Contractors and councils that mow road banks, dykes and orchard slopes need a remote control tracked lawn mower, so that the operator can stand on safe ground. They buy it from dealers in garden and forestry machines, who also repair it. Wear parts must therefore come off with ordinary hand tools, and the standard parts should be ones that a dealer can order anywhere.

The mower works in wet grass, dust and rain, on ground with hidden stones and stumps. It travels in a small trailer and passes through garden gates. Sites have no mains power, though crews carry petrol for their other tools. The operator must be able to change the cutting height without walking to the machine. If the radio signal is lost, everything must stop and the machine must hold its place on the bank. Dealers already stock 24 V chargers and lamps, so the electrical system has to match them.

| Need | Target or limit |
|---|---|
| Yearly volume | 1,500 |
| Works cost | at most €3,000, for a dealer price near €6,500 |
| Slope | 45°, across it and facing up or down |
| Speed on the level | at least 3.5 km/h |
| Cutting width | at least 450 mm |
| Cutting height | 30 to 150 mm, set by remote control |
| Length and width | at most 1,050 mm each |
| Height | at most 650 mm |
| Mass | at most 190 kg |
| Electrical system | 24 V |
| Work without mains power | 6 hours, with refuelling if needed |
| Blade stop after a stop command or lost signal | within 3 s |

# The design

**What a 45° bank asks**

1. I size the drive at the mass limit. A 190 kg machine on 45° pulls back with 190 × 9.81 × 0.707 = 1,318 N. On two sprockets of 105 mm pitch radius that is 69 N m each. At the design mass of 156 kg it falls to 57 N m, which leaves about 230 N of track pull for rolling.

2. Across the slope, width gives stability. The gate allows 1,050 mm, so I put the tracks 780 mm apart, 930 mm over their edges. The lugs' outer edges stand 454 mm from the centre, so at 45° the centre of gravity must stay below 454 mm. The batteries' middle is near 370 mm, and the engine's near 395 mm with the deck fully up.

**Power for six hours, and for a blade that moves**

3. A battery-only mower loses. At an average of 2 kW, six hours take 12 kWh. Lead blocks at 48 Wh/kg would weigh 250 kg, and lithium at about €200/kWh would take €2,400 of the €3,000. I use a 225 cc petrol engine and a small battery.

4. An engine fixed to the frame would need a belt to a moving deck. Over the required 120 mm of height, ±60 mm across a 500 mm span is 7° out of line, and a V-belt climbs out. So the engine rides on the deck and turns the blade directly at 2,800 rpm.

5. Apart from the throttle cable, only electric leads then have to cross from deck to frame. An AX belt drives an alternator at 2,800 × 112/71 = 4,417 rpm. At 1.5 kW and 80% efficiency it takes 6.4 of the engine's 14.5 N m, so hard climbing leaves less for the blade.

**Tracks that pull and stay tight**

6. Each track has a 1,000 W motor: 3.2 N m × 27 × 0.8 = 69 N m, with 140 N m at peak. At 102 rpm and 660 mm a turn it runs at 4.0 km/h. The 8 N m brake holds 8 × 27 = 216 N m at the sprocket, before friction helps.

7. A motor in line with the sprocket would reach down to 252 mm, and the raised deck's top comes to 264 mm. An offset spur gearbox lifts the motor's underside to 315 mm.

8. At peak, one track run pulls 140/0.105 = 1,333 N. The 50 mm sprocket key bears 9,333 N/(3 × 42 mm²) = 74 MPa. The supplier must confirm the gearbox's output bearing, because the pull acts 90 mm outside the side plate.

9. Three 150 mm iron wheels a side run on two 6204 bearings each. Half the machine on one wheel is 765 N, and two track runs at peak pull add up to 2,667 N. That makes 1,716 N a bearing, far below their static rating of roughly 6.5 kN each. The front axle slides 15 mm forward, which takes up 15 × (1 + 0.92) = 29 mm of track. M12 rods push it at both ends, so the axle can be set square.

**A deck that rises level**

10. A deck on one hinge would tilt. A rise of 120 mm over 600 mm is 11°, or 88 mm of difference across a 450 mm cut. Equal 212 mm cranks at front and rear, joined by tie rods, keep it level.

11. Engine, deck and alternator weigh about 430 N (estimate). At the top the arms are nearly flat, so the moment is 430 × 0.211 = 91 N m. The actuators have a lever of 54 mm there and need 840 N each; they give 1,500 N. Their self-locking screws hold 3,000 N. A square tube joins the front cranks, so the sides rise together.

12. The 60 mm stroke turns the cranks 58° and moves the cut from 10 to 180 mm, in 6 s. Raised, the deck stays 18 mm under the lift rails.

**Stones, stumps and stopping**

13. The 508 mm blade turns in a 3 mm steel ring whose sides reach 4 mm below it. The ring is raised at the front to let grass in and open at the rear to let it out. Toothed rubber flaps close front and rear. Two 4 mm shear pins let go at about 250 N m, plus the friction under the blade bolt, to spare the crankshaft.

14. A spring-applied flywheel brake of 6 N m works when its current fails. For the blade alone, 0.026 kg m² × 293 rad/s ÷ 6 N m = 1.3 s. Flywheel and alternator add to that.

**Frame and skins at this price**

15. At 1,500 a year, laser and press brake avoid large press tools. The side plates are 3 mm S355. Thicker plates are welded in where load enters: 5 mm behind each gearbox, 6 mm behind each front gusset. Full plates of 5 mm would add mass everywhere.

16. Hood and rear cover are 2 mm DC01. A moulded hood would need a tool more than 600 mm wide. Between them a 267 mm bay stays open for the recoil handle and fuel cap. These are reached with the deck raised, because it moves forward as it sinks and takes them toward the hood.

**Electrics and moving leads**

17. Two 12 V, 24 Ah lead blocks in series feed two 60 A controllers through a 150 A breaker and a 200 A contactor. At rated load the machine draws 107 A, of which the drives take 2 × 52 A, while the regulator gives 55 A. The battery supplies the difference on climbs, and speed is cut back when the rail falls below 24 V.

18. Actuator leads run under the top rails. Leads to the engine and alternator hang in loops that pay out as the deck sinks, and so does the throttle cable. One aerial looks over the open bay's rim and one hangs under the tail, so that the steel body is less likely to shade both.

**Making**

- Side plates, beams, deck, box and covers: laser and brake, with rolls for the hood's arch and the deck's ring, then powder coat. S355 gets inside radii of twice its thickness.
- Small plates, lugs and cranks: laser, with bush seats reamed and threads tapped.
- Rails, cross members and torsion tube: sawn box section.
- Wheels: sand-cast iron, turned. Sprockets: cast ductile iron with 2° of draft, bored and broached.
- Axles, pulleys and blade adapter: turned C45.
- Blade: 42CrMo4, laser cut, bent, hardened and ground.
- Flaps: die-cut EPDM.
- Bought: tracks, geared motors, actuators, engine, alternator, batteries, controllers, bearings, forks and pins.

**Assembly and service**

1. Weld and coat the frame; fit wheels and tensioners.
2. Fit the electrics to the bulkhead, then push in the motors from outside and key on the sprockets.
3. Fit the batteries, then pass the front crank through a side window and pin all cranks.
4. Build deck, engine, belt and blade on a bench. Raise the unit from below and pin it.
5. Fit tie rods and actuators. Work the tracks on with the front axle 40 mm back, then tighten.
6. Lay the leads and close the covers.

For service, the blade comes off with one bolt, and clips release the lift pins. The covers rest on lugs when unbolted.

**Check against the brief**

- Volume: to be proved in production; no body panel needs a press tool.
- Works cost: not costed. Bought parts and shop time must be added up against the €3,000 before release. Laser-cut sheet, the small lead battery and standard bought drives serve it.
- 45° across, and with the tail uphill: the slope takes 57 of 69 N m, which leaves 230 N for rolling. That drag is to be measured; if it is higher, the gearbox needs a higher ratio. Stability is estimated good to 50°; it and grip are to be tested. The engine's supplier must still confirm its oil and fuel supply at 45°.
- 45° with the nose uphill: missed. The short track base would tip at about 35° with the deck high and 43° with it low. A tilt sensor holds it to 1 km/h beyond 20° and lets it only back down at 28°. Before release the rear wheels must move back, on longer beams and tracks, until tilt and braking tests show that the mower is safe at 45° this way too with the deck high. Only then may the sensor's limits be raised to match. Standing to 50° tail uphill and 35° nose uphill on a 589 mm base puts the centre of gravity about 589/(1.19 + 0.70) = 312 mm up, so tipping at 45° instead of 35° takes 312 × (1 − 0.70) = 94 mm more base, and braking takes more still. Those 94 mm alone cut the track's wrap on the sprocket from 84° to 68°, or from 2.6 teeth to 2.1. So a new place for sprocket and motor has to be worked out with the wheels' place, and so has the support of the beams where they run on behind the side plates' feet. The model does not have this change yet: it still shows the short beams and tracks, with the rear wheels in their old place.
- Speed: met, 4.0 km/h against 3.5.
- Cutting width: met, 508 mm against 450.
- Cutting height: met, 10 to 180 mm against 30 to 150, set by radio through the actuators. There are no skids, so the lowest 20 mm suit only firm, level ground.
- Length and width: met, 931 mm over the lamps and 940 mm over the tensioners, against 1,050. The longer tracks may reach past the tail, but must keep within 1,050 mm.
- Height: met, 565 mm over the aerial against 650.
- Mass: met at the design mass of 156 kg against 190; the first machine must be weighed.
- 24 V: met, with two 12 V batteries in series and 24 V lamps and charging socket.
- Six hours without mains: to be tested. At full drive load the battery loses 107 − 55 = 52 A, so long climbs need rests or lower speed. This stays open until a day's average draw is worked out; above 55 A, alternator and regulator must grow.
- Blade stop in 3 s: to be tested; I expect 2 s.
- Holding on the bank after a lost signal: the brakes hold 216 N m a side against 57 N m at 45°; grip is to be tested.
- Wet grass, dust and rain: not shown. The rear box is vented through an IP44 filter and needs a spray and dust test.
- Stones and stumps: blade strikes and thrown stones are to be tested.
- Dealer repair: met for blade, belt, flaps, tracks, sprockets and whole wheels, which bolts and nuts hold. Wheel bearings are standard 6204 but pressed in, so spare wheels must come with them fitted.

design.py (build123d, millimetres) builds the pieces and their assembly, and ends with product, the parts list, where each made piece names the folder of its shop programs. Its other words: bodies: what moves as one, the first standing still; joins: how the copies of a body hold; joints: a tree, each at 0 in the pose drawn; loops: pins that close a linkage; couples: gears, screws, belts and cables; rolls: how it runs on the floor; cables: drawn only; order: each copy with the way it comes from, and how far; show: about six seconds of the product at work; along: threaded on before the wire is fixed; yearly: how many are made in a year; spec: the ratings, loads, sizes and flows of such a product; drives: what moves each axis; tools: tool points with their payload. Part 1 of 4:

FILE: design.py
"""Radio-controlled tracked slope mower: petrol engine on a lifting deck, electric track drives."""

import math

from build123d import *

# x points forward, y to the left; x = 0 at the middle wheels. Copies count from the right side.

SIDES = (-1, 1)
UP = (Align.CENTER, Align.CENTER, Align.MIN)
DOWN = (Align.CENTER, Align.CENTER, Align.MAX)
LEAD_IN = 0.8  # chamfer at the mouth of a seat
CLEAR = {3: 3.4, 4: 4.5, 6: 6.6, 8: 9, 10: 10.5, 12: 13.5}  # clearance holes by thread
PITCH = {3: 0.5, 4: 0.7, 6: 1, 8: 1.25, 10: 1.5, 12: 1.75}


def polar(centre, radius, angle):
    return (centre[0] + radius * math.cos(math.radians(angle)), centre[1] + radius * math.sin(math.radians(angle)))


# Body
HALF = 300  # centre to the outside of a side plate
SIDE_T = 3
INSIDE = HALF - SIDE_T
SKIN_T = 2  # hood, rear cover and battery box
SKIN_HALF = INSIDE - 0.4  # over skins and tabs, with room for both coats
TOP = 560
NOSE_X, NOSE_FOOT, CHIN_Z = 452, 280, 258
HOOD_BACK, HOOD_LIP, ARCH_X, ARCH_R, ARCH_ANGLE = -30, 10, 110, 600, 33
ARCH_CENTRE = (ARCH_X, TOP - ARCH_R)
ARCH_END = polar(ARCH_CENTRE, ARCH_R, 90 - ARCH_ANGLE)
NOSE_TOP = ARCH_END[1] - (NOSE_X - ARCH_END[0]) * math.tan(math.radians(ARCH_ANGLE))
TAIL_X, TAIL_FOOT = -463, 280
SLOPE_TOP, SLOPE_FOOT = (-410, TOP), (TAIL_X, 502)
SLOPE_ANGLE = math.degrees(math.atan2(SLOPE_TOP[1] - SLOPE_FOOT[1], SLOPE_TOP[0] - SLOPE_FOOT[0]))
SKIRT_Z = 132  # lower edge of a side plate
TOP_RAIL_X, TOP_RAIL_Z, TOP_RAIL_W, TOP_RAIL_LIP = (-262, -32), 562, 30, 25
TOP_RAIL_BEND_R = 2 * SIDE_T  # inside; S355 cracks on a tight bend
WINDOW_TOP, WINDOW_SILL, WINDOW_FRONT = 531, 325, 428
HOOK_HOLES, HOOK_HOLE_D = [(-218, 538), (-68, 538)], 7  # the frame hangs by them for coating
TAB_T, TAB_L, TAB_INSET = 6, 24, 11  # inset: a cover bolt from the outer skin
COVER_HOLE = 7.5  # wide, for the scatter of welded tabs
NOSE_BOLT_Z, REST_SIZE = 294, (20, 14)
RESTS = [(10, TOP - SKIN_T), (NOSE_X - 13, NOSE_BOLT_Z - TAB_L / 2), (-395, TOP - SKIN_T)]  # hood and rear cover lie on them when unbolted
VENT_START, VENT_PITCH, VENT_L, VENT_SWEEP = 55, 50, 31, 20  # along the arch
VENT_Y, CHEVRON_HALF, CHEVRON_L = (98, 121), 31, 18
LAMP_Y, LAMP_Z, LAMP_L, LAMP_W, LAMP_BASE, LAMP_SCREWS = 192, 372, 112, 28, 6, 100
CLIP_ANGLE = 60  # the lamp lead's clip, on the arch
WELD_STUD_X, WELD_STUD_Y, WELD_STUD_Z, WELD_STUD_FLANGE = 98, 218, 425, 1  # two more clips, under the flat and behind the nose
PANEL_PITCH, PANEL_DOWN = 81, 36  # the row of devices, from the top of the slope
PANEL_HOLES = [22.3, 16.2, 16.2, 16.2, 16.2, 16.2, 22.3]  # from left to right
PORT_SCREWS = 40
PLATE_AT, PLATE_SIZE, PLATE_T, PLATE_RIVETS = (-230, 424), (120, 72), 1, (108, 60)

# Track 150 x 60 x 32; heights count outward from its pitch line, on which the steel cords lie
TRACK_Y, TRACK_W, LINK_PITCH, LINKS = 390, 150, 60, 32
RUN_H, BAND_H, EDGE_H, CROWN_H, RIB_H, LUG_H, HORN_H = -17, -8, -3, 3, 7, 14, -35
GUIDE_HALF, POCKET_L, POCKET_W = 13.5, 34, 14  # the wheels roll on the unbroken ledges beside the pockets
WHEEL_D, WHEEL_W, WHEEL_HUB_D, WHEEL_HUB_L, WHEEL_WEB, WHEEL_RIM = 150, 24, 62, 48, 7, 9
WHEEL_PITCH_R = WHEEL_D / 2 - RUN_H
AXLE_Z = WHEEL_PITCH_R + LUG_H
WHEEL_X = (-277, 0, 312)
SPROCKET_AT, TEETH = (-141, 304), 11
SPROCKET_PITCH_R = TEETH * LINK_PITCH / 2 / math.pi
SPROCKET_ROOT, TOOTH_H, TOOTH_W, SPROCKET_W = SPROCKET_PITCH_R + RUN_H, 11, 11, 20
SPROCKET_HUB_D, SPROCKET_IN, SPROCKET_OUT, SPOKE_W, SPOKE_T = 50, 40, 14, 22, 11  # hub faces from the track's centre
BEARING_BORE, BEARING_D, BEARING_W, BEARING_CORNER, BEARING_GAP = 20, 47, 14, 1, 8  # two 6204
GROOVE_D, GROOVE_W, CIRCLIP_T = 49.5, 1.85, 1.75  # DIN 472 47 x 1.75
BEARING_SPAN = BEARING_GAP / 2 + BEARING_W
AXLE_L, AXLE_THREAD, AXLE_END_D, AXLE_PLAY = 75.6, 20, 19.5, 0.2  # play at each end, for coat and weld

# Track beam; heights from the axles, widths from the track's centre
BEAM_T, BEAM_TOP, BEAM_FOOT, BEAM_X = 4, 49, -46, (-275, 295)
BEAM_BEND_R = 2 * BEAM_T  # inside; S355
BEAM_KNEE = BEAM_TOP - BEAM_BEND_R - 1.5 * BEAM_T  # the flange widens below the bend
BEAM_IN = AXLE_L / 2 + AXLE_PLAY
BEAM_OUT = BEAM_IN + BEAM_T
WHEEL_SLOT_W, WHEEL_SLOTS = 28, [(-330, -177), (-70, 70), (180, 350)]
AXLE_SLOT = (210, 332)  # 40 back to fit the track; 15 forward takes up 29 of its length
GUSSET_T, GUSSET_W, GUSSET_TIP = 6, TRACK_Y - BEAM_IN - HALF, 12  # the toes stand on the beam right over its web
GUSSET_X, GUSSET_H, FRONT_GUSSET_X, FRONT_GUSSET_H = (-225, 40), 140, 200, 75
THICK = 8  # cranks, hangers and lugs
LUG_X, LUG_L, TENSION_H, TENSION_OFF, TENSION_ROD_L = 182, 38, 44, 24, 150
YOKE_T, YOKE_BACK, YOKE_FRONT, YOKE_WING_END = 3, 30, 16, (6, 7)

# Track motor with its offset gearbox
MOTOR_OFFSET, MOTOR_ANGLE, MOTOR_RING_D, MOTOR_RING_OUT, MOTOR_D, MOTOR_END_Y = 73, 120, 114, 8, 105, 140
MOTOR_AT = polar(SPROCKET_AT, MOTOR_OFFSET, MOTOR_ANGLE)
GEARBOX_D, GEARBOX_L, GEARBOX_NOSE = 124, 36, ((45, 0), 24)  # the nose, over the idler, stays 28 inside the track
MOTOR_BOLT_R, MOTOR_BOLT_ANGLES = 50, (-145, -80, 80, 145)
MOTOR_HOLE, MOTOR_PLATE_T, MOTOR_PLATE_TOP = MOTOR_RING_D + 6, 5, 350
OUTPUT_D, SHAFT_D, KEY_W, KEY_H, KEY_SEAT, KEY_WAY = 30, 25, 8, 7, 4, 3.3  # gearbox, crankshaft, and the DIN 6885 keys of both

# Deck lift; angles from +x toward +z
FRONT_PIVOT, REAR_PIVOT = (305, 305), (-63, 305)
CRANK_Y = 257  # the front deck pins pass inside the lift rails, also when the deck sways on a cross slope
ARM_L, ARM_ANGLE = 212, 197  # lower arm
TIE_R, TIE_ANGLE, PUSH_R, PUSH_ANGLE, TUBE_R, TUBE_ANGLE = 130, 65, 62, 70, 88, 48
ARM_END, TIE_EYE = polar((0, 0), ARM_L, ARM_ANGLE), polar((0, 0), TIE_R, TIE_ANGLE)
PUSH_EYE, TUBE_AT = polar((0, 0), PUSH_R, PUSH_ANGLE), polar((0, 0), TUBE_R, TUBE_ANGLE)
TUBE_W, TUBE_WALL, EAR_T, EAR_Y = 25, 2.5, 4, 299
PIVOT_D, BUSH_D, BUSH_FLANGE, FORK_PIN_D, FORK_BUSH_D, PUSH_PIN_D = 12, 14, 1, 10, 12, 8
RAIL_W, RAIL_H, RAIL_WALL, RAIL_Z, RAIL_X = 25, 40, 2.5, 302, (-85, 400)  # 18 above the raised deck
SLEEVE_D, SLEEVE_BORE, SLEEVE_HOLE, PUSH_HOLE = 20, 12.2, 20.25, 8.2
CRANK_PLAY = 0.5  # each side of a crank, for the scatter of the weldments
SLEEVE_L = INSIDE - (CRANK_Y + THICK / 2 + BUSH_FLANGE + CRANK_PLAY)
FORK_L, FORK_SLOT, FORK_W, TIE_D, TIE_ENGAGED, TIE_THREAD = 60, 40, 20, 10, 16, 35  # DIN 71752 10 x 40
TIE_SPAN = FRONT_PIVOT[0] - REAR_PIVOT[0]
TIE_L = TIE_SPAN - 2 * (FORK_L - TIE_ENGAGED)
ACTUATOR_AT, ACTUATOR_Y, ACTUATOR_SHUT, STROKE, EYE_W = (73, 369), 288.5, 205, 60, 16
BRACKET_T, BOSS_L = 5, 17
DECK_PIN_AT, ACCESS_D = (FRONT_PIVOT[0] + ARM_END[0], FRONT_PIVOT[1] + ARM_END[1]), 36  # a hole behind the track, for the front deck pin
BRACKET_Y = ACTUATOR_Y - EYE_W / 2 - 0.5 - BRACKET_T / 2
PUSH_AT = polar(FRONT_PIVOT, PUSH_R, PUSH_ANGLE)
ACTUATOR_L = math.dist(ACTUATOR_AT, PUSH_AT)
ACTUATOR_TILT = math.degrees(math.atan2(PUSH_AT[1] - ACTUATOR_AT[1], PUSH_AT[0] - ACTUATOR_AT[0]))

# Deck, from the engine's axis and the deck's top
ENGINE_X, DECK_Z = -30, 221
DECK_T, DECK_X, DECK_HALF, DECK_DEPTH, DECK_LIP = 3, (-360, 300), 281, 88, 30
RING_D, RING_H = 550, DECK_DEPTH - DECK_T  # it reaches 4 below the blade
OUTLET_ANGLE, INLET_ANGLE, INLET_H = 76, 70, 45  # the ring is open to the rear flap, and raised behind the front one
SEAT_T, SEAT_HALF = 4, 108  # the engine plate
DECK_RIB_X, DECK_RIB_H = (-103, 124), 40  # they lift the engine's first mode to 70 Hz, half above its speed
ENGINE_BOLT_CIRCLE, ENGINE_PILOT = 203, 70
HANGER_Y, HANGER_H = CRANK_Y - THICK - CRANK_PLAY, DECK_PIN_AT[1] - DECK_Z
FLAP_T, FLAP_W, FLAP_H, FLAP_BOLTS, FLAP_BOLT_PITCH, FLAP_BOLT_DOWN, STRIP_W = 3, 550, 82, 5, 128, 19, 20
BELT_SPAN, BELT_W, BELT_H, BELT_PITCH_H, BELT_ANGLE = 187.5, 13, 8, 3.3, 34  # section A, in ISO 4183 grooves for pitch diameters up to 118
DRIVE_PULLEY_D, DRIVEN_PULLEY_D, PULLEY_W, SHOULDER = 112, 71, 22, 12  # pitch diameters; shoulder below the engine's face
ALTERNATOR_D, ALTERNATOR_H, ALTERNATOR_EAR, ALTERNATOR_SHAFT, SMALL_KEY = 100, 125, 68, 15, 5
ALTERNATOR_SWING = 13  # each way about its right ear: 15 slack to fit the belt, 15 to take it up
JACK_X, JACK_Z, JACK_Y, JACK_L, JACK_HEAD = -132, 11, ALTERNATOR_EAR, 80, 5.3
TRAY_ENDS, TRAY_DEPTH, TRAY_FLANGE = ((-248, 41), (64, 68)), 47, 22  # the belt cover; x and half width of its floor
CLINCH_HOLE = 8.7
TRAY_BOLTS = [(x + way * (2 * SKIN_T + TRAY_FLANGE / 2), side * (half - 18)) for (x, half), way in zip(TRAY_ENDS, SIDES) for side in SIDES]
ADAPTER_L, ADAPTER_D, ADAPTER_FLANGE, ADAPTER_FLANGE_T, ADAPTER_FILLET = 38, 44, 70, 8, 3
SHEAR_PIN_D, SHEAR_PIN_L, SHEAR_PINS = 4, 12, [(0, side * 28) for side in SIDES]  # soft: they let go at about 250 N m, long before the crankshaft
BLADE_L, BLADE_W, BLADE_T, BLADE_EDGE, BLADE_BEVEL, WING_L, WING_ANGLE = 508, 60, 4, 110, 30, 75, 25
BLADE_DISH, DISH_FLAT, DISH_ANGLE = 12, 45, 20  # the bolt's head stays above the cutting plane
CRANKSHAFT_L = 62
ADAPTER_Z = DECK_Z + SEAT_T - SHOULDER - PULLEY_W - ADAPTER_L
BLADE_Z = ADAPTER_Z - BLADE_T - BLADE_DISH

# Rear box, places as (y, z) on the bulkhead
BULKHEAD_X, FLOOR_Z, FLOOR_END = -300, 284, -457
WALL_X = BULKHEAD_X - SKIN_T
BATTERY, POST_X, POST_Y, POST_R, POST_H = (77, 181, 170), -20, 70, 7, 12
BATTERY_X, BATTERY_Y, BATTERY_TOP = FLOOR_END + SKIN_T + BATTERY[0] / 2, BATTERY[1] / 2, FLOOR_Z + BATTERY[2]
BAR_T, BAR_W, BAR_LIP, BAR_EDGE, BAR_ROD_L = 3, 34, 22, 18, 200  # edge: from the rods to the lip's outside
BAR_X, BAR_ROD_Y = BATTERY_X + BATTERY[0] / 2 + BAR_T - BAR_EDGE, BATTERY[1] + 3.1
ROD_SLOT, BAR_ROD_BELOW = 12, 9  # the rods can be set against the batteries, and end 11 above the raised deck
CONTROLLERS, CONTROLLER_SCREWS = [(-95, 385), (95, 385)], (116, 60)
BOARD_AT, BOARD_SIZE, BOARD_CORNER, BOARD_T, STANDOFF_L = (0, 498), (160, 90), 3, 1.6, 10
BOARD_HOLES = [(u, v) for u in (-75, 0, 75) for v in (-40, 40)]
SOCKETS = {"left lift": (-62, 35), "lamps": (-48, 35), "panel": (-24, 35), "receiver": (24, 35), "right lift": (62, 35),  # on the board
           "supply": (-62, -35), "contactor": (-42, -35), "fan": (-31, -35), "left drive": (-16, -35), "right drive": (16, -35), "blade brake": (44, -35), "ignition": (58, -35)}
CONTACTOR_AT, BREAKER_AT, FUSE_AT, REGULATOR_AT, RECEIVER_AT, UNIT_SCREWS = (131, 505), (209, 505), (222, 450), (-225, 375), (-150, 500), 56
RESET_D = 12  # the breaker's button, reached from the engine bay
UNIT_H, STUD_R, STUD_H, STUD_SPAN, STUD_PITCH, STUD_UP = 40, 5, 12, 36, 32, 20  # terminals on the units' lids
FAN_AT, FAN_SCREWS, FAN_H, FILTER_H = (235, 380), (71.5, 71.5), 25, 10
AERIAL_AT, TAIL_AERIAL_AT = (170, 537), (-435, 235)  # one looks over the rim, one hangs under the floor at (x, y)
THROTTLE_AT, THROTTLE_SCREWS, THROTTLE_GRIP = (-121, 446), 28, (94, 26)
LOOM_AT, MOTOR_LEAD_AT, ENGINE_LEAD_AT = (266, 520), (150, 455), (REGULATOR_AT[0], 455)
GLANDS, GLAND_D, GLAND_H = [*[(side * y, z) for y, z in (LOOM_AT, MOTOR_LEAD_AT) for side in SIDES], ENGINE_LEAD_AT], 25, 30
LOOM_D, TIE_AT, POST_HALF, POST_LEAN, RAIL_TIE_X = 9, (71.5, 474), 12, 7, -110  # ties on the windows' posts and the left top rail


def profile(*corners):
    """A face through corners (x, y), or (x, y, radius) where they are round."""
    with BuildSketch() as face:
        Polygon(*[corner[:2] for corner in corners], align=None)
        for x, y, *radius in corners:
            if radius:
                fillet(face.vertices().sort_by_distance((x, y, 0))[0], radius[0])
    return face.sketch


def folded(path, t, r):
    """The section of a sheet that lies to the right of path, with bends of inside radius r."""
    points = [Vector(p) for p in path]
    ways = [(b - a).normalized() for a, b in zip(points, points[1:])]
    near, far = [], []
    for point, before, after in zip(points, ways[:1] + ways, ways + ways[-1:]):
        middle = before + after
        across = point + Vector(middle.Y, -middle.X) * (t / (1 + before.dot(after)))
        turn = before.cross(after).Z
        radii = [(), ()] if abs(turn) < 1e-6 else [(r + t,), (r,)] if turn < 0 else [(r,), (r + t,)]
        near.append((point.X, point.Y, *radii[0]))
        far.append((across.X, across.Y, *radii[1]))
    return profile(*near, *far[::-1])


def tangents(circles):
    """The straight runs of a belt laid anticlockwise round circles (centre, radius): start, end, angle of the outward normal."""
    runs = []
    for (a, ra), (b, rb) in zip(circles, circles[1:] + circles[:1]):
        normal = math.degrees(math.atan2(b[1] - a[1], b[0] - a[0]) - math.acos((ra - rb) / math.dist(a, b)))
        runs.append((polar(a, ra, normal), polar(b, rb, normal), normal))
    return runs


def wrapped(*circles):
    """The face inside a belt laid anticlockwise round circles (centre, radius)."""
    runs = tangents(circles)
    with BuildSketch() as face:
        with BuildLine():
            for (start, end, normal), following, (centre, radius) in zip(runs, runs[1:] + runs[:1], circles[1:] + circles[:1]):
                Line(start, end)
                ThreePointArc(end, polar(centre, radius, normal + (following[2] - normal) % 360 / 2), following[0])
        make_face()
    return face.sketch


def turned(*corners):
    """A body of revolution about z through corners (radius, z) or (radius, z, rounding)."""
    with BuildPart() as body:
        with BuildSketch(Plane.XZ):
            add(profile(*corners))
        revolve(axis=Axis.Z)
    return body.part


def box_tube(w, h, wall):
    with BuildSketch() as section:
        RectangleRounded(w, h, 2 * wall)
        RectangleRounded(w - 2 * wall, h - 2 * wall, wall, mode=Mode.SUBTRACT)
    return section.sketch


def facing(origin, z, x=None):
    """A place whose z points along z."""
    return Plane(origin, x_dir=x or ((0, 1, 0) if abs(z[1]) < 0.5 and abs(z[0]) > 0.1 else (1, 0, 0)), z_dir=z).location


def across(at, y, way, turn=0):
    """A place at (x, z) and y whose z points along way * y, its x turned from +x toward +z."""
    return facing((at[0], y, at[1]), (0, way, 0), (math.cos(math.radians(turn)), 0, math.sin(math.radians(turn))))


def on_arch(angle, y=0, depth=0):
    """A place on the hood's arch: z points outward, x forward."""
    x, z = polar(ARCH_CENTRE, ARCH_R - depth, angle)
    return Pos(x, y, z) * Rot(0, 90 - angle, 0)


def on_panel(k, depth=0):
    """Place k of the rear slope, from the left; z points outward."""
    x, z = polar(polar(SLOPE_TOP, -PANEL_DOWN, SLOPE_ANGLE), -depth, SLOPE_ANGLE + 90)
    return Pos(x, (3 - k) * PANEL_PITCH, z) * Rot(0, -SLOPE_ANGLE, 0)


def on_wall(at, depth=0):
    """A place on the bulkhead: z points into the rear box, y up."""
    return facing((WALL_X - depth, *at), (-1, 0, 0), (0, -1, 0))


def grid(at, size):
    return [(at[0] + i * size[0] / 2, at[1] + j * size[1] / 2) for i in SIDES for j in SIDES]


def pair(at, span):
    return [(at[0] + i * span / 2, at[1]) for i in SIDES]


def point(at, y):
    return [at[0], y, at[1]]


def shifted(at, by):
    return (at[0] + by[0], at[1] + by[1])


# Cover bolts: place (x, z) and the angle of the skin's normal
HOOD_BOLTS = [((-14, TOP - TAB_INSET), 90), *[(polar(ARCH_CENTRE, ARCH_R - TAB_INSET - 0.12, a), a) for a in (80.5, 60.5)], ((NOSE_X - TAB_INSET, NOSE_BOLT_Z), 0)]
COVER_BOLTS = [((-368, TOP - TAB_INSET), 90), (polar(polar(SLOPE_TOP, -40, SLOPE_ANGLE), -TAB_INSET, SLOPE_ANGLE + 90), SLOPE_ANGLE + 90), ((TAIL_X + TAB_INSET, 338), 180)]
COVER_CORNER = ((TAIL_X + TAB_INSET, 292), 180)
MOTOR_BOLTS = [polar(SPROCKET_AT, MOTOR_BOLT_R, MOTOR_ANGLE + a) for a in MOTOR_BOLT_ANGLES]
ENGINE_BOLTS = [polar((0, 0), ENGINE_BOLT_CIRCLE / 2, a) for a in (0, 120, 240)]
FLAP_BOLT_Y = [(k - (FLAP_BOLTS - 1) / 2) * FLAP_BOLT_PITCH for k in range(FLAP_BOLTS)]
STANDOFFS = [shifted(BOARD_AT, at) for at in BOARD_HOLES]
WALL_SCREWS = [*[p for at in CONTROLLERS for p in grid(at, CONTROLLER_SCREWS)], *[p for at in (CONTACTOR_AT, BREAKER_AT, FUSE_AT, REGULATOR_AT, RECEIVER_AT) for p in pair(at, UNIT_SCREWS)]]
THROTTLE_HOLES = [shifted(THROTTLE_AT, (0, end * THROTTLE_SCREWS / 2)) for end in SIDES]
FAN_HOLES = grid(FAN_AT, FAN_SCREWS)

TRACK_CIRCLES = [((WHEEL_X[0], AXLE_Z), WHEEL_PITCH_R), ((WHEEL_X[2], AXLE_Z), WHEEL_PITCH_R), (SPROCKET_AT, SPROCKET_PITCH_R)]
TRACK_RUNS = tangents(TRACK_CIRCLES)
TRACK_WRAPS = [(b[2] - a[2]) % 360 for a, b in zip(TRACK_RUNS, TRACK_RUNS[1:] + TRACK_RUNS[:1])]
TRACK_L = sum(math.dist(*run[:2]) for run in TRACK_RUNS) + sum(math.radians(wrap) * r for wrap, (_, r) in zip(TRACK_WRAPS, TRACK_CIRCLES[1:] + TRACK_CIRCLES[:1]))


def on_track(link):
    """Point and outward angle of the pitch line, so many links from the one under the middle wheel."""
    s = (link * TRACK_L / LINKS + WHEEL_X[1] - WHEEL_X[0]) % TRACK_L
    for (start, end, normal), wrap, (centre, r) in zip(TRACK_RUNS, TRACK_WRAPS, TRACK_CIRCLES[1:] + TRACK_CIRCLES[:1]):
        if s <= math.dist(start, end):
            return polar(start, s, normal + 90), normal
        s -= math.dist(start, end)
        if s <= math.radians(wrap) * r:
            return polar(centre, r, normal + math.degrees(s / r)), normal + math.degrees(s / r)
        s -= math.radians(wrap) * r


SPROCKET_TURN = max((on_track(k + 0.5) for k in range(LINKS)), key=lambda place: place[0][1])[1]  # a tooth stands in the top pocket


# Chassis


def make_side_plate_right():
    """Built about its outer face, with the top rail folded inward."""
    notch = TOP_RAIL_Z - TOP_RAIL_BEND_R - 2 * SIDE_T
    arch_r = WINDOW_TOP - ARCH_CENTRE[1]
    with BuildPart() as plate:
        with BuildSketch(Plane.XZ) as blank:
            add(profile(SLOPE_TOP, (*SLOPE_FOOT, 4), (TAIL_X, TAIL_FOOT, 10), (-340, 274, 15), (BEAM_X[0], 165, 20), (BEAM_X[0], SKIRT_Z, 6), (312, SKIRT_Z, 6), (360, 250, 8),
                        (NOSE_X, CHIN_Z, 12), (NOSE_X, NOSE_TOP, 4), (ARCH_X + ARCH_R * math.tan(math.radians(ARCH_ANGLE / 2)), TOP, ARCH_R)))
            with Locations((sum(TOP_RAIL_X) / 2, notch)):
                Rectangle(TOP_RAIL_X[1] - TOP_RAIL_X[0] + 2 * SIDE_T, 20, align=(Align.CENTER, Align.MIN), mode=Mode.SUBTRACT)
            add(profile((-128, WINDOW_TOP, 10), (67, WINDOW_TOP, 10), (46, 361, 10), (-38, 361, 14)), mode=Mode.SUBTRACT)
            add(profile((90, WINDOW_TOP, 8), (ARCH_X + 148, WINDOW_TOP, arch_r - 40), (WINDOW_FRONT, 437, 14), (WINDOW_FRONT, WINDOW_SILL, 20), (78, WINDOW_SILL, 6),
                        (85, 374, 10), (71, 386, 6)), mode=Mode.SUBTRACT)
            with Locations(MOTOR_AT):
                Circle(MOTOR_HOLE / 2, mode=Mode.SUBTRACT)
            for places, d in (([at for at, _ in (*HOOD_BOLTS, *COVER_BOLTS, COVER_CORNER)], COVER_HOLE), (MOTOR_BOLTS, CLEAR[8]), (HOOK_HOLES, HOOK_HOLE_D),
                              ([FRONT_PIVOT, REAR_PIVOT], PIVOT_D + 0.6), ([ACTUATOR_AT], PUSH_PIN_D + 0.4), ([DECK_PIN_AT], ACCESS_D)):
                with Locations(*places):
                    Circle(d / 2, mode=Mode.SUBTRACT)
        extrude(amount=-SIDE_T)
        with BuildSketch(Plane.YZ.offset(TOP_RAIL_X[0])):
            add(folded([(0, notch), (0, TOP_RAIL_Z), (TOP_RAIL_W, TOP_RAIL_Z), (TOP_RAIL_W, TOP_RAIL_Z - TOP_RAIL_LIP)], SIDE_T, TOP_RAIL_BEND_R))
        extrude(amount=TOP_RAIL_X[1] - TOP_RAIL_X[0])
    return plate.part


def make_side_plate_left():
    return mirror(make_side_plate_right(), Plane.XZ)


def make_motor_plate():
    """Inside a side plate, it takes the track's pull from the gearbox to rail, bulkhead and rear gusset"""
    floor, rail, foot = FLOOR_Z - SKIN_T, RAIL_Z - RAIL_H / 2, SKIRT_Z + 4
    back, front, tail = BEAM_X[0] + 4, RAIL_X[0] + 35, WALL_X - RAIL_W - 3
    with BuildPart() as plate:
        with BuildSketch():
            add(profile((back, foot, 4), (front, foot, 4), (front, rail), (RAIL_X[0], rail), (RAIL_X[0], MOTOR_PLATE_TOP, 4), (BULKHEAD_X, MOTOR_PLATE_TOP),
                        (BULKHEAD_X, floor), (tail, floor), (tail, floor - 14, 10), (back, 168, 20)))
            with Locations(MOTOR_AT):
                Circle(MOTOR_HOLE / 2, mode=Mode.SUBTRACT)
            with Locations(*MOTOR_BOLTS):
                Circle(CLEAR[8] / 2, mode=Mode.SUBTRACT)
            with Locations((SPROCKET_AT[0], foot + 57)):
                RectangleRounded(150, 84, 20, mode=Mode.SUBTRACT)
        extrude(amount=MOTOR_PLATE_T / 2, both=True)
    return plate.part


def make_side_post():
    """Inside a side plate, it takes the front gusset's twist up to the lift rail"""
    foot, top = SKIRT_Z + 4, RAIL_Z - RAIL_H / 2
    with BuildPart() as post:
        extrude(profile((-25, foot, 4), (25, foot, 4), (90, top), (-70, top)), amount=GUSSET_T / 2, both=True)
    return post.part


def make_rest_lug():
    """About the middle of its top edge."""
    w, h = REST_SIZE
    with BuildPart() as lug:
        extrude(profile((w / 2, 0), (-w / 2, 0), (-w / 2, -h, 4), (w / 2, -h, 4)), amount=TAB_T / 2, both=True)
    return lug.part


def make_lift_rail():
    with BuildPart() as rail:
        with BuildSketch(Plane.YZ.offset(RAIL_X[0])):
            add(box_tube(RAIL_W, RAIL_H, RAIL_WALL))
        extrude(amount=RAIL_X[1] - RAIL_X[0])
        with BuildSketch(Plane.XZ):
            with Locations(*[(x, z - RAIL_Z) for x, z in (FRONT_PIVOT, REAR_PIVOT)]):
                Circle(SLEEVE_HOLE / 2)
        extrude(amount=RAIL_W, both=True, mode=Mode.SUBTRACT)
    return rail.part


def make_cross_member():
    with BuildPart() as member:
        with BuildSketch(Plane.XZ):
            add(box_tube(RAIL_W, RAIL_H, RAIL_WALL))
        extrude(amount=INSIDE, both=True)
    return member.part


def sleeve(d, length):
    bore, r = d / 2, SLEEVE_D / 2
    return turned((bore + 0.5, 0), (r - 0.5, 0), (r, 0.5), (r, length - 0.5), (r - 0.5, length), (bore + 0.5, length), (bore, length - 0.5), (bore, 0.5))


def make_pivot_sleeve():
    return sleeve(SLEEVE_BORE, SLEEVE_L)


def make_actuator_bracket():
    foot = RAIL_Z + RAIL_H / 2 - ACTUATOR_AT[1]
    with BuildPart() as bracket:
        with BuildSketch():
            add(profile((-30, foot), (11, foot), (11, 12, 9), (-14, 12, 9)))
            Circle(PUSH_PIN_D / 2 + 0.2, mode=Mode.SUBTRACT)
        extrude(amount=BRACKET_T / 2, both=True)
    return bracket.part


def make_battery_box():
    """Bulkhead and floor in one; it ties the side plates together."""
    under, lip_half = FLOOR_Z - SKIN_T, 280
    with BuildPart() as box:
        with BuildSketch(Plane.XZ):
            add(folded([(BULKHEAD_X, TOP - SKIN_T - 3), (BULKHEAD_X, under), (FLOOR_END, under), (FLOOR_END, under + 25)], SKIN_T, SKIN_T))
        extrude(amount=INSIDE, both=True)
        with Locations(*[(FLOOR_END, side * (lip_half + 20), FLOOR_Z) for side in SIDES]):
            Box(40, 40, 60, mode=Mode.SUBTRACT)  # room for the cover's tabs
        with BuildSketch(Plane.YZ.offset(BULKHEAD_X)):
            for places, d in ((WALL_SCREWS + FAN_HOLES + THROTTLE_HOLES, CLEAR[4]), (STANDOFFS, CLEAR[3]), (GLANDS, GLAND_D + 0.4), ([AERIAL_AT], CLEAR[6]), ([BREAKER_AT], RESET_D + 0.4)):
                with Locations(*places):
                    Circle(d / 2)
            for k in range(-3, 4):  # air inlet
                with Locations((FAN_AT[0], FAN_AT[1] + 9 * k)):
                    SlotOverall(72 - 4 * k * k, 5)
        extrude(amount=-SKIN_T, mode=Mode.SUBTRACT)
        with BuildSketch(Plane.XY.offset(under)):
            with Locations(*[(BAR_X, side * BAR_ROD_Y) for side in SIDES]):
                SlotOverall(ROD_SLOT, CLEAR[6], rotation=90)
            with Locations(TAIL_AERIAL_AT):
                Circle(CLEAR[6] / 2)
            with Locations((-385, -245)):
                with GridLocations(1, 10, 1, 7):  # air outlet and drain
                    SlotOverall(70, 5)
        extrude(amount=SKIN_T, mode=Mode.SUBTRACT)
    return box.part


def beam_side(top):
    """Flange or web of a track beam, up to top, with the axles' holes."""
    with BuildSketch() as face:
        add(profile((BEAM_X[0], top), (BEAM_X[0], BEAM_KNEE), (-299, 15, 25), (-299, BEAM_FOOT, 30), (340, BEAM_FOOT, 28), (340, 10, 30), (BEAM_X[1], BEAM_KNEE), (BEAM_X[1], top)))
        with Locations(*[(x, 0) for x in WHEEL_X[:2]]):
            Circle(CLEAR[8] / 2, mode=Mode.SUBTRACT)
        with Locations((sum(AXLE_SLOT) / 2, 0)):
            SlotOverall(AXLE_SLOT[1] - AXLE_SLOT[0], CLEAR[8], mode=Mode.SUBTRACT)
    return face.sketch


def make_track_beam_right():
    tangent = BEAM_KNEE + 1
    with BuildPart() as beam:
        with BuildSketch(Plane.YZ.offset(BEAM_X[0])):
            add(folded([(-BEAM_OUT, tangent), (-BEAM_OUT, BEAM_TOP), (TRACK_Y - HALF, BEAM_TOP)], BEAM_T, BEAM_BEND_R))
        extrude(amount=BEAM_X[1] - BEAM_X[0])
        with BuildSketch(Plane.XZ.offset(BEAM_OUT)):
            add(beam_side(tangent))
        extrude(amount=-BEAM_T)
        with BuildSketch(Plane.XY.offset(BEAM_TOP)):
            for start, end in WHEEL_SLOTS:
                with Locations(((start + end) / 2, 0)):
                    RectangleRounded(end - start, WHEEL_SLOT_W, 8)
        extrude(amount=-BEAM_T, mode=Mode.SUBTRACT)
    return beam.part


def make_track_beam_left():
    return mirror(make_track_beam_right(), Plane.XZ)


def make_beam_web():
    """Carries the axles' inner ends, and is lightened between them"""
    with BuildPart() as web:
        with BuildSketch():
            add(beam_side(BEAM_TOP - BEAM_T))
            with Locations(*[(70 * k, 0) for k in (-3, -2, -1, 1, 2)]):
                Circle(28, mode=Mode.SUBTRACT)
        extrude(amount=BEAM_T / 2, both=True)
    return web.part


def gusset(h):
    with BuildPart() as plate:
        extrude(profile((6, 0), (GUSSET_W, 0), (GUSSET_W, 6), (GUSSET_TIP, h), (0, h), (0, 6)), amount=GUSSET_T / 2, both=True)
    return plate.part


def make_gusset():
    return gusset(GUSSET_H)


def make_front_gusset():
    return gusset(FRONT_GUSSET_H)


AXLE_SEAT_R = AXLE_END_D / 2 + 0.15


def make_axle_seat():
    """Inside the beam: its mouth leads an axle's end up to the bolt's hole, and its crown bears on it"""
    r, outside = AXLE_SEAT_R, 19
    with BuildPart() as seat:
        with BuildSketch():
            add(profile((outside, -10), (outside, outside, 18), (-outside, outside, 18), (-outside, -10)))
            Circle(r, mode=Mode.SUBTRACT)
            Polygon((r, 0), (-r, 0), (-r, -3), (-r - 4, -10), (r + 4, -10), (r, -3), align=None, mode=Mode.SUBTRACT)
        extrude(amount=BEAM_T / 2, both=True)
    return seat.part


def make_axle_guide():
    """About the front axle, whose end slides under it"""
    with BuildPart() as guide:
        extrude(profile((-50, AXLE_SEAT_R), (18, AXLE_SEAT_R), (18, AXLE_SEAT_R + 3), (4, AXLE_SEAT_R + 11), (-50, AXLE_SEAT_R + 11)), amount=BEAM_T / 2, both=True)
    return guide.part


def make_lug_brace():
    """Lies on an outer tension lug, with its long edge on the beam."""
    with BuildPart() as brace:
        extrude(profile((-19, 0), (19, 0), (19, 3), (7, 6, 6), (THICK / 2, 20), (-THICK / 2, 20), (-7, 6, 6), (-19, 3)), amount=BEAM_T / 2, both=True)
    return brace.part


def tension_plate(foot, hole):
    with BuildPart() as plate:
        with BuildSketch():
            add(profile((-TENSION_H / 2, foot), (TENSION_H / 2, foot), (TENSION_H / 2, LUG_L, 4), (-TENSION_H / 2, LUG_L, 4)))
            with Locations((0, TENSION_OFF)):
                Circle(hole / 2, mode=Mode.SUBTRACT)
        extrude(amount=THICK / 2, both=True)
    return plate.part


def make_tension_lug():
    return tension_plate(0, CLEAR[12])


def make_yoke_end():
    """Tapped M12 for the tension rod."""
    return tension_plate(0.5, 12)


def make_tension_yoke():
    """About the axle bolt; its two wings slope down to a round tongue."""
    half, (wing_x, wing_h) = TENSION_H / 2 - 2, YOKE_WING_END
    with BuildPart() as yoke:
        with BuildSketch(Plane.YZ.offset(-YOKE_BACK)):
            add(folded([(half, LUG_L - 3), (half, 0), (-half, 0), (-half, LUG_L - 3)], YOKE_T, YOKE_T))
        extrude(amount=YOKE_BACK + wing_x)
        with BuildSketch(Plane.XZ):
            Polygon((8 - YOKE_BACK, LUG_L - 3), (wing_x, wing_h), (wing_x, LUG_L - 3), align=None)
        extrude(amount=TENSION_H, both=True, mode=Mode.SUBTRACT)
        with BuildSketch():
            RectangleRounded(2 * YOKE_FRONT, 2 * (half - 2 * YOKE_T - 1), 8)
        extrude(amount=YOKE_T)
        Cylinder(CLEAR[8] / 2, 2 * YOKE_T, mode=Mode.SUBTRACT)
    return yoke.part


# Running gear

WHEEL_DISH = [(WHEEL_HUB_D / 2, WHEEL_HUB_L / 2), (WHEEL_HUB_D / 2 + 1, WHEEL_WEB / 2, 4), (WHEEL_D / 2 - WHEEL_RIM - 1, WHEEL_WEB / 2, 3), (WHEEL_D / 2 - WHEEL_RIM, WHEEL_W / 2, 2)]
WHEEL_SEAT, WHEEL_MOUTH, WHEEL_SHOULDER, TREAD_CHAMFER = BEARING_D - 0.015, BEARING_D + 0.2, 41, 1  # the seats are M7


def make_wheel():
    """Cast and turned. A bearing is pressed in from each side, by its outer ring, up to the shoulder."""
    seat, mouth, r, groove_end = WHEEL_SEAT / 2, WHEEL_MOUTH / 2, WHEEL_D / 2, BEARING_SPAN + GROOVE_W
    half = [(WHEEL_SHOULDER / 2, BEARING_GAP / 2), (seat, BEARING_GAP / 2), (seat, BEARING_SPAN), (GROOVE_D / 2, BEARING_SPAN), (GROOVE_D / 2, groove_end), (mouth, groove_end),
            (mouth, WHEEL_HUB_L / 2 - LEAD_IN), (mouth + LEAD_IN, WHEEL_HUB_L / 2), *WHEEL_DISH, (r - TREAD_CHAMFER, WHEEL_W / 2), (r, WHEEL_W / 2 - TREAD_CHAMFER)]
    return turned(*half, *[(x, -z, *rest) for x, z, *rest in half[::-1]])


AXLE_JOURNAL, AXLE_COLLAR_D, AXLE_COLLAR_L = BEARING_BORE - 0.015, 25, BEARING_GAP - 0.2  # g6: the inner rings stand still, and slide on
AXLE_CORE, AXLE_DRILLED, AXLE_CHAMFER = 6.8, AXLE_THREAD + 5.2, 1


def make_axle():
    half = [(AXLE_COLLAR_D / 2, AXLE_COLLAR_L / 2), (AXLE_JOURNAL / 2, AXLE_COLLAR_L / 2), (AXLE_JOURNAL / 2, BEARING_SPAN + 1), (AXLE_END_D / 2, BEARING_SPAN + 2), (AXLE_END_D / 2, AXLE_L / 2 - AXLE_CHAMFER),
            (AXLE_END_D / 2 - AXLE_CHAMFER, AXLE_L / 2), (4, AXLE_L / 2), (4, AXLE_L / 2 - AXLE_THREAD), (AXLE_CORE / 2, AXLE_L / 2 - AXLE_THREAD),
            (AXLE_CORE / 2, AXLE_L / 2 - AXLE_DRILLED + 1.2), (0, AXLE_L / 2 - AXLE_DRILLED)]
    return turned(*half, *[(x, -z) for x, z in half[::-1]])


def sprocket_casting(stock=0):
    """Parted at z = 0, with 2 degrees of draft; stock lies on both faces of the hub."""
    hub, rim, w = SPROCKET_HUB_D / 2, SPROCKET_ROOT - 12, SPROCKET_W / 2
    root, tip, flank = SPROCKET_ROOT, SPROCKET_ROOT + TOOTH_H, TOOTH_W / 2
    with BuildPart() as tooth:
        extrude(profile((root - 5, -14), (tip, -6, 3), (tip, 6, 3), (root - 5, 14)), amount=w - 2, both=True, taper=2)
        add(turned((0, -flank - 2), (root - 1, -flank - 2), (root + 1, -flank, 3), (tip + 2, -flank), (tip + 2, flank), (root + 1, flank, 3), (root - 1, flank + 2), (0, flank + 2)), mode=Mode.INTERSECT)
    with BuildPart() as casting:
        add(turned((0, -SPROCKET_IN - stock), (hub - 1.4, -SPROCKET_IN - stock), (hub, -SPOKE_T / 2, 3), (rim, -SPOKE_T / 2, 2.5), (rim + 0.5, -w, 1.5), (SPROCKET_ROOT - 0.35, -w, 1.5), (SPROCKET_ROOT, 0),
                   (SPROCKET_ROOT - 0.35, w, 1.5), (rim + 0.5, w, 1.5), (rim, SPOKE_T / 2, 2.5), (hub, SPOKE_T / 2, 3), (hub - 0.4, SPROCKET_OUT + stock), (0, SPROCKET_OUT + stock)))
        with PolarLocations(0, TEETH):
            add(tooth.part)
        with BuildSketch(mode=Mode.PRIVATE) as window:
            Circle(rim - 4)
            with Locations((SPOKE_W / 2, SPOKE_W / 2)):
                Rectangle(rim, rim, align=(Align.MIN, Align.MIN), mode=Mode.INTERSECT)
            fillet(window.vertices().sort_by_distance((0, 0, 0))[0], 26)
            fillet([v for v in window.vertices() if Vector(v).length > rim - 5], 6)
        window = extrude(window.sketch, amount=w, both=True, taper=-2, mode=Mode.PRIVATE)
        with PolarLocations(0, 4):
            add(window, mode=Mode.SUBTRACT)
    return casting.part


def keyed_bore(d, key, way):
    """H7 bore with a DIN 6885 keyway toward +x."""
    with BuildSketch() as bore:
        Circle(d / 2)
        Rectangle(d / 2 + way, key, align=(Align.MIN, Align.CENTER))
    return bore.sketch


def lead_in(d, z0, z1):
    """A bore with both mouths chamfered."""
    return turned((0, z0), (d / 2 + LEAD_IN, z0), (d / 2, z0 + LEAD_IN), (d / 2, z1 - LEAD_IN), (d / 2 + LEAD_IN, z1), (0, z1))


def make_sprocket():
    with BuildPart() as sprocket:
        add(sprocket_casting())
        add(lead_in(OUTPUT_D, -SPROCKET_IN, SPROCKET_OUT), mode=Mode.SUBTRACT)
        extrude(keyed_bore(OUTPUT_D, KEY_W, KEY_WAY), amount=SPROCKET_IN, both=True, mode=Mode.SUBTRACT)
    return sprocket.part

def make_track():
    """Rubber on steel cords, with a drive bar and two guide horns at each link and two staggered rows of lugs; one solid"""
    half = [(10, RIB_H), (11, CROWN_H), (55, CROWN_H), (TRACK_W / 2, EDGE_H), (TRACK_W / 2, BAND_H), (GUIDE_HALF, BAND_H), (GUIDE_HALF, RUN_H)]
    lug_top = [(-6, 17), (6, 17), (6, 30), (19, 33), (19, 42), (5, 46), (0, 54), (0, 64), (-12, 64), (-12, 52), (-6, 40)]
    lug_foot = [(-13, 10), (13, 10), (13, 23), (26, 26), (26, 49), (12, 53), (8, 59), (8, 74), (-20, 74), (-20, 50), (-13, 38)]

    def block(foot, foot_h, top, top_h):
        return Solid.make_loft([Wire.make_polygon([(u, v, h) for u, v in corners]) for corners, h in ((foot, foot_h), (top, top_h))], ruled=True)

    def place(link):
        (x, z), normal = on_track(link)
        return Pos(x, 0, z) * Rot(0, 90 - normal, 0)

    with BuildPart() as lug:
        add(block(lug_foot, BAND_H + 1.5, lug_top, LUG_H))
        with Locations(*[(0, v, LUG_H) for v in (24, 38, 57)]):
            Box(LINK_PITCH, 1.6, 2, mode=Mode.SUBTRACT)  # sipes
    with BuildPart() as recess:
        Box(30, 16, 8, align=UP)
        for turn in SIDES:
            Box(40, 2, 1.8, align=UP, rotation=(0, 0, 25 * turn), mode=Mode.SUBTRACT)  # a raised cross
    horn = block([(-12, GUIDE_HALF + 0.2), (12, GUIDE_HALF + 0.2), (12, 40), (-12, 40)], BAND_H + 2, [(-4, 17), (4, 17), (4, 24), (-4, 24)], HORN_H)
    half_turn = Rot(0, 0, 180)
    with BuildPart() as track:
        with BuildSketch(Plane.YZ.offset(WHEEL_X[0])):
            Polygon(*[(v, LUG_H - h) for v, h in half], *[(-v, LUG_H - h) for v, h in half[::-1]], align=None)
        sweep(path=Plane.XZ * wrapped(*TRACK_CIRCLES).wire())
        add([place(k) * turn * horn for k in range(LINKS) for turn in (Location(), half_turn)])
        add([place(k + step) * turn * lug.part for k in range(LINKS) for step, turn in ((0.25, Location()), (0.75, half_turn))])
        with Locations(*[place(k + 0.5) * Pos(0, 0, RUN_H + TOOTH_H + 1.5) for k in range(LINKS)]):
            Box(POCKET_L, POCKET_W, 20, align=DOWN, mode=Mode.SUBTRACT)  # for the sprocket's teeth
        add([place(k + 0.5) * Pos(0, 0, CROWN_H + 0.5) * recess.part for k in range(LINKS)], mode=Mode.SUBTRACT)
        split(bisect_by=Plane.XY)  # the lugs flatten on the ground
    return track.part


def make_gearbox():
    """About the output shaft, on the side plate's outer face; the motor lies toward +x, with its pinion inside the ring."""
    ring = MOTOR_RING_D / 2
    with BuildPart() as gearbox:
        extrude(wrapped(((0, 0), GEARBOX_D / 2), GEARBOX_NOSE), amount=GEARBOX_L)
        fillet(gearbox.edges().group_by(Axis.Z)[-1], 5)
        with Locations((MOTOR_OFFSET, 0)):
            add(turned((0, -24), (ring, -24), (ring, MOTOR_RING_OUT, 2), (ring - 5, MOTOR_RING_OUT), (ring - 6, MOTOR_RING_OUT - 3), (0, MOTOR_RING_OUT - 3)))
        with Locations(*[(*polar((MOTOR_OFFSET, 0), ring - 13, a), MOTOR_RING_OUT - 3) for a in (-90, -30, 30, 90)]):  # the motor's socket screws
            Cylinder(4.5, 2.5, align=UP)
            Cylinder(2, 2.5, align=UP, mode=Mode.SUBTRACT)
        add(turned((0, GEARBOX_L), (33, GEARBOX_L), (32, GEARBOX_L + 11, 2), (0, GEARBOX_L + 11)))  # holds the output's bearing and lip seal
        with Locations((0, 0, 6)):
            Cylinder(OUTPUT_JOURNAL / 2 + 0.05, 80, align=UP, mode=Mode.SUBTRACT)
        with Locations(*[polar((0, 0), MOTOR_BOLT_R, a) for a in MOTOR_BOLT_ANGLES]):
            Cylinder(4, 22, align=UP, mode=Mode.SUBTRACT)
    return gearbox.part


def make_track_motor():
    """The motor's can, and the brake under its end cap."""
    end, r = MOTOR_END_Y - HALF, MOTOR_D / 2
    with BuildPart() as motor:
        with Locations((MOTOR_OFFSET, 0)):
            add(turned((0, -24), (r, -24), (r, end + 42), (r - 1.5, end + 42), (r - 1.5, end + 40), (r, end + 40), (r, end + 24), (r - 4, end + 22), (r - 4, end, 5), (0, end)))
    return motor.part


HUB_SEAT = TRACK_Y - SPROCKET_IN - HALF  # the output shaft's shoulder, from the side plate
HUB_L, HUB_KEY_L, END_WASHER_T = SPROCKET_IN + SPROCKET_OUT, 50, 8  # the key bears 74 MPa at peak torque
OUTPUT_JOURNAL, OUTPUT_END, OUTPUT_THREAD = 35, HUB_SEAT + HUB_L - 1, 24


def make_output_shaft():
    r, journal, end = OUTPUT_D / 2 - 0.01, OUTPUT_JOURNAL / 2, OUTPUT_END
    with BuildPart() as shaft:
        add(turned((0, 6.1), (journal, 6.1), (journal, HUB_SEAT), (r, HUB_SEAT), (r, end - 1), (r - 1, end), (5, end), (5, end - OUTPUT_THREAD), (0, end - OUTPUT_THREAD)))
        with BuildSketch(Plane((OUTPUT_D / 2 - KEY_SEAT, 0, (HUB_SEAT + end) / 2), x_dir=(0, 0, 1), z_dir=(1, 0, 0))):
            SlotOverall(HUB_KEY_L, KEY_W)
        extrude(amount=KEY_H, mode=Mode.SUBTRACT)
    return shaft.part


# Lift


def crank_plate(*head):
    """A bell crank about its pivot; head: the circles that its upper arm is drawn round."""
    with BuildSketch() as face:
        add(wrapped(((0, 0), 16), (ARM_END, 14)))
        add(wrapped(((0, 0), 21), *head))
        with Locations((0, 0), ARM_END):
            Circle(BUSH_D / 2, mode=Mode.SUBTRACT)
        with Locations(TIE_EYE):
            Circle(FORK_BUSH_D / 2, mode=Mode.SUBTRACT)
    return face.sketch


def make_front_crank():
    with BuildPart() as crank:
        with BuildSketch():
            add(crank_plate((TUBE_AT, 27), (TIE_EYE, 14), (PUSH_EYE, 17)))
            with Locations(PUSH_EYE):
                Circle(PUSH_HOLE / 2, mode=Mode.SUBTRACT)
            with Locations(TUBE_AT):
                RectangleRounded(TUBE_W + 0.4, TUBE_W + 0.4, 2 * TUBE_WALL, rotation=TUBE_ANGLE, mode=Mode.SUBTRACT)
        extrude(amount=THICK / 2, both=True)
    return crank.part


def make_rear_crank():
    """Its arm is hollowed where it rises under the track motor, which it clears by 14 at full stroke."""
    hollow_at, hollow_r, left_on = 108, 150, 5
    with BuildPart() as crank:
        with BuildSketch():
            add(crank_plate((TIE_EYE, 14)))
            with Locations(polar(polar((0, 0), hollow_at, ARM_ANGLE), hollow_r + left_on, ARM_ANGLE - 90)):
                Circle(hollow_r, mode=Mode.SUBTRACT)
        extrude(amount=THICK / 2, both=True)
    return crank.part


def make_crank_boss():
    """Carries the actuator's pin right up to the rod"""
    return sleeve(PUSH_HOLE, BOSS_L)


def make_crank_ear():
    """About the crank's pivot; it takes the outer end of the actuator's pin."""
    with BuildPart() as ear:
        with BuildSketch():
            add(profile((8, 69, 8), (60, 89, 5), (81, 81, 5), (88, 58, 5), (68, 41, 5), (10, 41, 5)))
            with Locations(PUSH_EYE):
                Circle(PUSH_PIN_D / 2 + 0.2, mode=Mode.SUBTRACT)
        extrude(amount=EAR_T / 2, both=True)
    return ear.part


def make_torsion_tube():
    with BuildPart() as tube:
        extrude(box_tube(TUBE_W, TUBE_W, TUBE_WALL), amount=EAR_Y, both=True)
    return tube.part


def make_tie_rod():
    r, end = TIE_D / 2, TIE_L / 2
    return turned((0, -end), (r - 1, -end), (r, 1 - end), (r, end - 1), (r - 1, end), (0, end))


def make_fork():
    """About its pin, which lies along z; the shank points to +x."""
    with BuildPart() as fork:
        with BuildSketch():
            add(profile((-12, -FORK_W / 2, 8), (FORK_SLOT + 5, -FORK_W / 2), (FORK_SLOT + 5, FORK_W / 2), (-12, FORK_W / 2, 8)))
            Circle(FORK_PIN_D / 2 + 0.03, mode=Mode.SUBTRACT)
        extrude(amount=FORK_W / 2, both=True)
        Box(2 * FORK_SLOT, 2 * FORK_W, FORK_W / 2 + 0.2, mode=Mode.SUBTRACT)
        with BuildSketch(Plane.YZ.offset(FORK_L)):
            Circle(9)
        extrude(amount=FORK_SLOT - FORK_L)
        with BuildSketch(Plane.YZ.offset(FORK_L)):
            Circle(TIE_D / 2)
        extrude(amount=FORK_SLOT - FORK_L, mode=Mode.SUBTRACT)
    return fork.part


ROD_D, ACTUATOR_MOTOR_UP, ACTUATOR_GEAR_X, ACTUATOR_NOSE = 20, 38, (14, 38), 167


def make_actuator():
    """About its rear pin, which lies along z: gear case, motor above, ribbed tube below."""
    back, front = ACTUATOR_GEAR_X
    with BuildPart() as actuator:
        with BuildSketch(Plane.YZ.offset(back)):
            add(profile((-20, -19.5, 7), (ACTUATOR_MOTOR_UP + 20, -19.5, 19), (ACTUATOR_MOTOR_UP + 20, 19.5, 19), (-20, 19.5, 7)))
        extrude(amount=front - back)
        fillet(actuator.edges().group_by(Axis.X)[0], 2.5)
        with BuildSketch(Plane.YZ.offset(front)):
            RectangleRounded(36, 37, 5)
        extrude(amount=10)
        with BuildSketch(Plane.YZ.offset(front)):
            RectangleRounded(32, 33, 5)
            with GridLocations(14, 33, 2, 2):
                Circle(1.6, mode=Mode.SUBTRACT)
        extrude(amount=ACTUATOR_NOSE - front - 6)
        with Locations(facing((front, ACTUATOR_MOTOR_UP, 0), (1, 0, 0))):
            add(turned((0, 0), (19, 0), (19, 8), (18.3, 8.5), (18.3, 10), (19, 10.5), (19, 82), (18.3, 82.5), (18.3, 83.5), (19, 84), (19, 90, 2), (0, 90)))
        with BuildSketch():
            add(profile((-9, -9, 8), (back, -9), (back, 9), (-9, 9, 8)))
            Circle(PUSH_PIN_D / 2 + 0.1, mode=Mode.SUBTRACT)
        extrude(amount=EYE_W / 2, both=True)
        with BuildSketch(Plane.YZ.offset(front + 4)):
            Circle(ROD_D / 2 + 0.1)
        extrude(amount=ACTUATOR_NOSE, mode=Mode.SUBTRACT)
    return actuator.part


def make_actuator_cap():
    with BuildPart() as cap:
        with BuildSketch(Plane.YZ.offset(ACTUATOR_NOSE - 6)):
            RectangleRounded(33, 34, 5)
            Circle(ROD_D / 2 + 0.1, mode=Mode.SUBTRACT)
        extrude(amount=6)
        with BuildSketch(Plane.YZ.offset(ACTUATOR_NOSE)):
            with GridLocations(23, 24, 2, 2):
                Circle(2.7)
        extrude(amount=2)
    return cap.part


def make_actuator_rod():
    """About its pin."""
    with BuildPart() as rod:
        with BuildSketch(Plane.YZ.offset(11)):
            Circle(ROD_D / 2)
        extrude(amount=ACTUATOR_GEAR_X[1] + 5 - ACTUATOR_SHUT - 11)
        chamfer(rod.edges().group_by(Axis.X)[-1], 1.5)
        Cylinder(PUSH_PIN_D / 2 + 0.1, 2 * ROD_D, mode=Mode.SUBTRACT)
    return rod.part


# Deck


def seat_holes():
    """For the engine's pilot and bolts, and the alternator's boss, pivot and adjusting bolt."""
    with BuildSketch() as holes:
        Circle(ENGINE_PILOT / 2 + 0.25)
        with Locations(*ENGINE_BOLTS):
            Circle(CLEAR[8] / 2)
        with Locations((-BELT_SPAN, -ALTERNATOR_EAR)):
            Rectangle(CLEAR[8], CLEAR[8])  # for a DIN 603 neck
        for radius, width in ((ALTERNATOR_EAR, 44), (2 * ALTERNATOR_EAR, CLEAR[8])):
            with BuildLine(mode=Mode.PRIVATE) as swing:
                CenterArc((-BELT_SPAN, -ALTERNATOR_EAR), radius, 90 - ALTERNATOR_SWING, 2 * ALTERNATOR_SWING)
            SlotArc(swing.edge(), width)
    return holes.sketch


def make_deck():
    back, front = DECK_X
    relief = 3 * DECK_T
    with BuildPart() as deck:
        with BuildSketch(Plane.YZ.offset(back + relief)):
            add(folded([(-DECK_HALF, -DECK_DEPTH), (-DECK_HALF, 0), (DECK_HALF, 0), (DECK_HALF, -DECK_DEPTH)], DECK_T, DECK_T))
        extrude(amount=front - back - 2 * relief)
        fillet(deck.edges().filter_by(Axis.Y).group_by(Axis.Z)[0], 55)
        with BuildSketch(Plane.XZ):
            add(folded([(back, -DECK_LIP), (back, 0), (front, 0), (front, -DECK_LIP)], DECK_T, DECK_T))
        extrude(amount=DECK_HALF - relief, both=True)
        extrude(seat_holes(), amount=-DECK_T, mode=Mode.SUBTRACT)
        with Locations(*TRAY_BOLTS):
            Cylinder(CLINCH_HOLE / 2, DECK_T, align=DOWN, mode=Mode.SUBTRACT)
        with BuildSketch(Plane.YZ):
            with Locations(*[(y, -FLAP_BOLT_DOWN) for y in FLAP_BOLT_Y]):
                Circle(CLEAR[6] / 2)
        extrude(amount=-back, both=True, mode=Mode.SUBTRACT)
    return deck.part


RING_ANGLE = 360 - OUTLET_ANGLE


def make_deck_ring():
    """From one edge of the outlet round to the other, with the inlet in the middle."""
    with BuildPart() as ring:
        with BuildSketch(Plane.XZ):
            with Locations((RING_D / 2, 0)):
                Rectangle(DECK_T, RING_H, align=(Align.MAX, Align.MAX))
        revolve(axis=Axis.Z, revolution_arc=RING_ANGLE)
        with BuildSketch(Plane.XY.offset(-RING_H)):
            Polygon((0, 0), *[polar((0, 0), RING_D, (RING_ANGLE + side * INLET_ANGLE) / 2) for side in SIDES], align=None)
        extrude(amount=INLET_H, mode=Mode.SUBTRACT)
    return ring.part


def make_engine_plate():
    with BuildPart() as plate:
        with BuildSketch():
            add(profile((-252, -86, 20), (-125, -SEAT_HALF, 60), (134, -SEAT_HALF, 6), (134, SEAT_HALF, 6), (-125, SEAT_HALF, 60), (-252, 86, 20)))
            add(seat_holes(), mode=Mode.SUBTRACT)
            with Locations(*TRAY_BOLTS[2:]):
                Circle(7, mode=Mode.SUBTRACT)  # round the belt cover's nuts
        extrude(amount=SEAT_T)
    return plate.part


def make_deck_rib():
    """Across the deck and over the engine plate; its ends stay under the deck pins. The jack screw passes a hole."""
    half = [(SEAT_HALF + 0.5, SEAT_T), (SEAT_HALF + 0.5, 0), (HANGER_Y - THICK / 2, 0), (HANGER_Y - THICK / 2, 10), (235, 10, 20), (185, DECK_RIB_H, 40)]
    with BuildPart() as rib:
        with BuildSketch():
            add(profile(*half, *[(-y, *rest) for y, *rest in half[::-1]]))
            with Locations(*[(side * JACK_Y, SEAT_T + JACK_Z) for side in SIDES]):
                Circle(5, mode=Mode.SUBTRACT)
        extrude(amount=SEAT_T / 2, both=True)
    return rib.part


def make_belt_cover():
    """A tray that shuts belt and pulleys off from the cutting chamber; about the deck's underside. Its corners drain."""
    (back, narrow), (front, wide) = TRAY_ENDS
    corners, out = [Vector(p) for p in ((front, -wide), (front, wide), (back, narrow), (back, -narrow))], 2 * SKIN_T
    with BuildPart() as tray:
        with BuildSketch(Plane.XY.offset(-TRAY_DEPTH)):
            Polygon(*corners, align=None)
            Circle(ADAPTER_D / 2 + 2, mode=Mode.SUBTRACT)
        extrude(amount=SKIN_T)
        for k, (a, b) in enumerate(zip(corners, corners[1:] + corners[:1])):
            way = (b - a).normalized()
            top, short = ([(out, -0.5)], 3) if k % 2 else ([(out, -SKIN_T), (out + TRAY_FLANGE, -SKIN_T)], 1)  # the sides stop short, for the punch
            with BuildSketch(Plane(a + way * short, x_dir=(way.Y, -way.X, 0), z_dir=-way)):
                add(folded([*top[::-1], (out, -TRAY_DEPTH), (-1, -TRAY_DEPTH)], SKIN_T, SKIN_T))
            extrude(amount=2 * short - (b - a).length)
        with Locations(*TRAY_BOLTS):
            Cylinder(CLEAR[6] / 2, SKIN_T, align=DOWN, mode=Mode.SUBTRACT)
    return tray.part


def make_hanger():
    """About its pin."""
    with BuildPart() as hanger:
        with BuildSketch():
            add(profile((-24, -HANGER_H), (24, -HANGER_H), (13, 15, 12), (-13, 15, 12)))
            Circle(PIVOT_D / 2 + 0.2, mode=Mode.SUBTRACT)
        extrude(amount=THICK / 2, both=True)
    return hanger.part


def make_jack_lug():
    """Tapped M8 for the screw that tightens the belt."""
    with BuildPart() as lug:
        with BuildSketch():
            add(profile((-14, -JACK_Z), (14, -JACK_Z), (14, 13, 6), (-14, 13, 6)))
            Circle(4, mode=Mode.SUBTRACT)
        extrude(amount=THICK / 2, both=True)
    return lug.part


FLAP_TEETH, FLAP_TOOTH_H = 25, 14
FLAP_OUTLINE = [(FLAP_W / 2, STRIP_W / 2), (-FLAP_W / 2, STRIP_W / 2), *[((k - FLAP_TEETH) * FLAP_W / FLAP_TEETH / 2, STRIP_W / 2 - FLAP_H + FLAP_TOOTH_H * (k % 2)) for k in range(2 * FLAP_TEETH + 1)]]
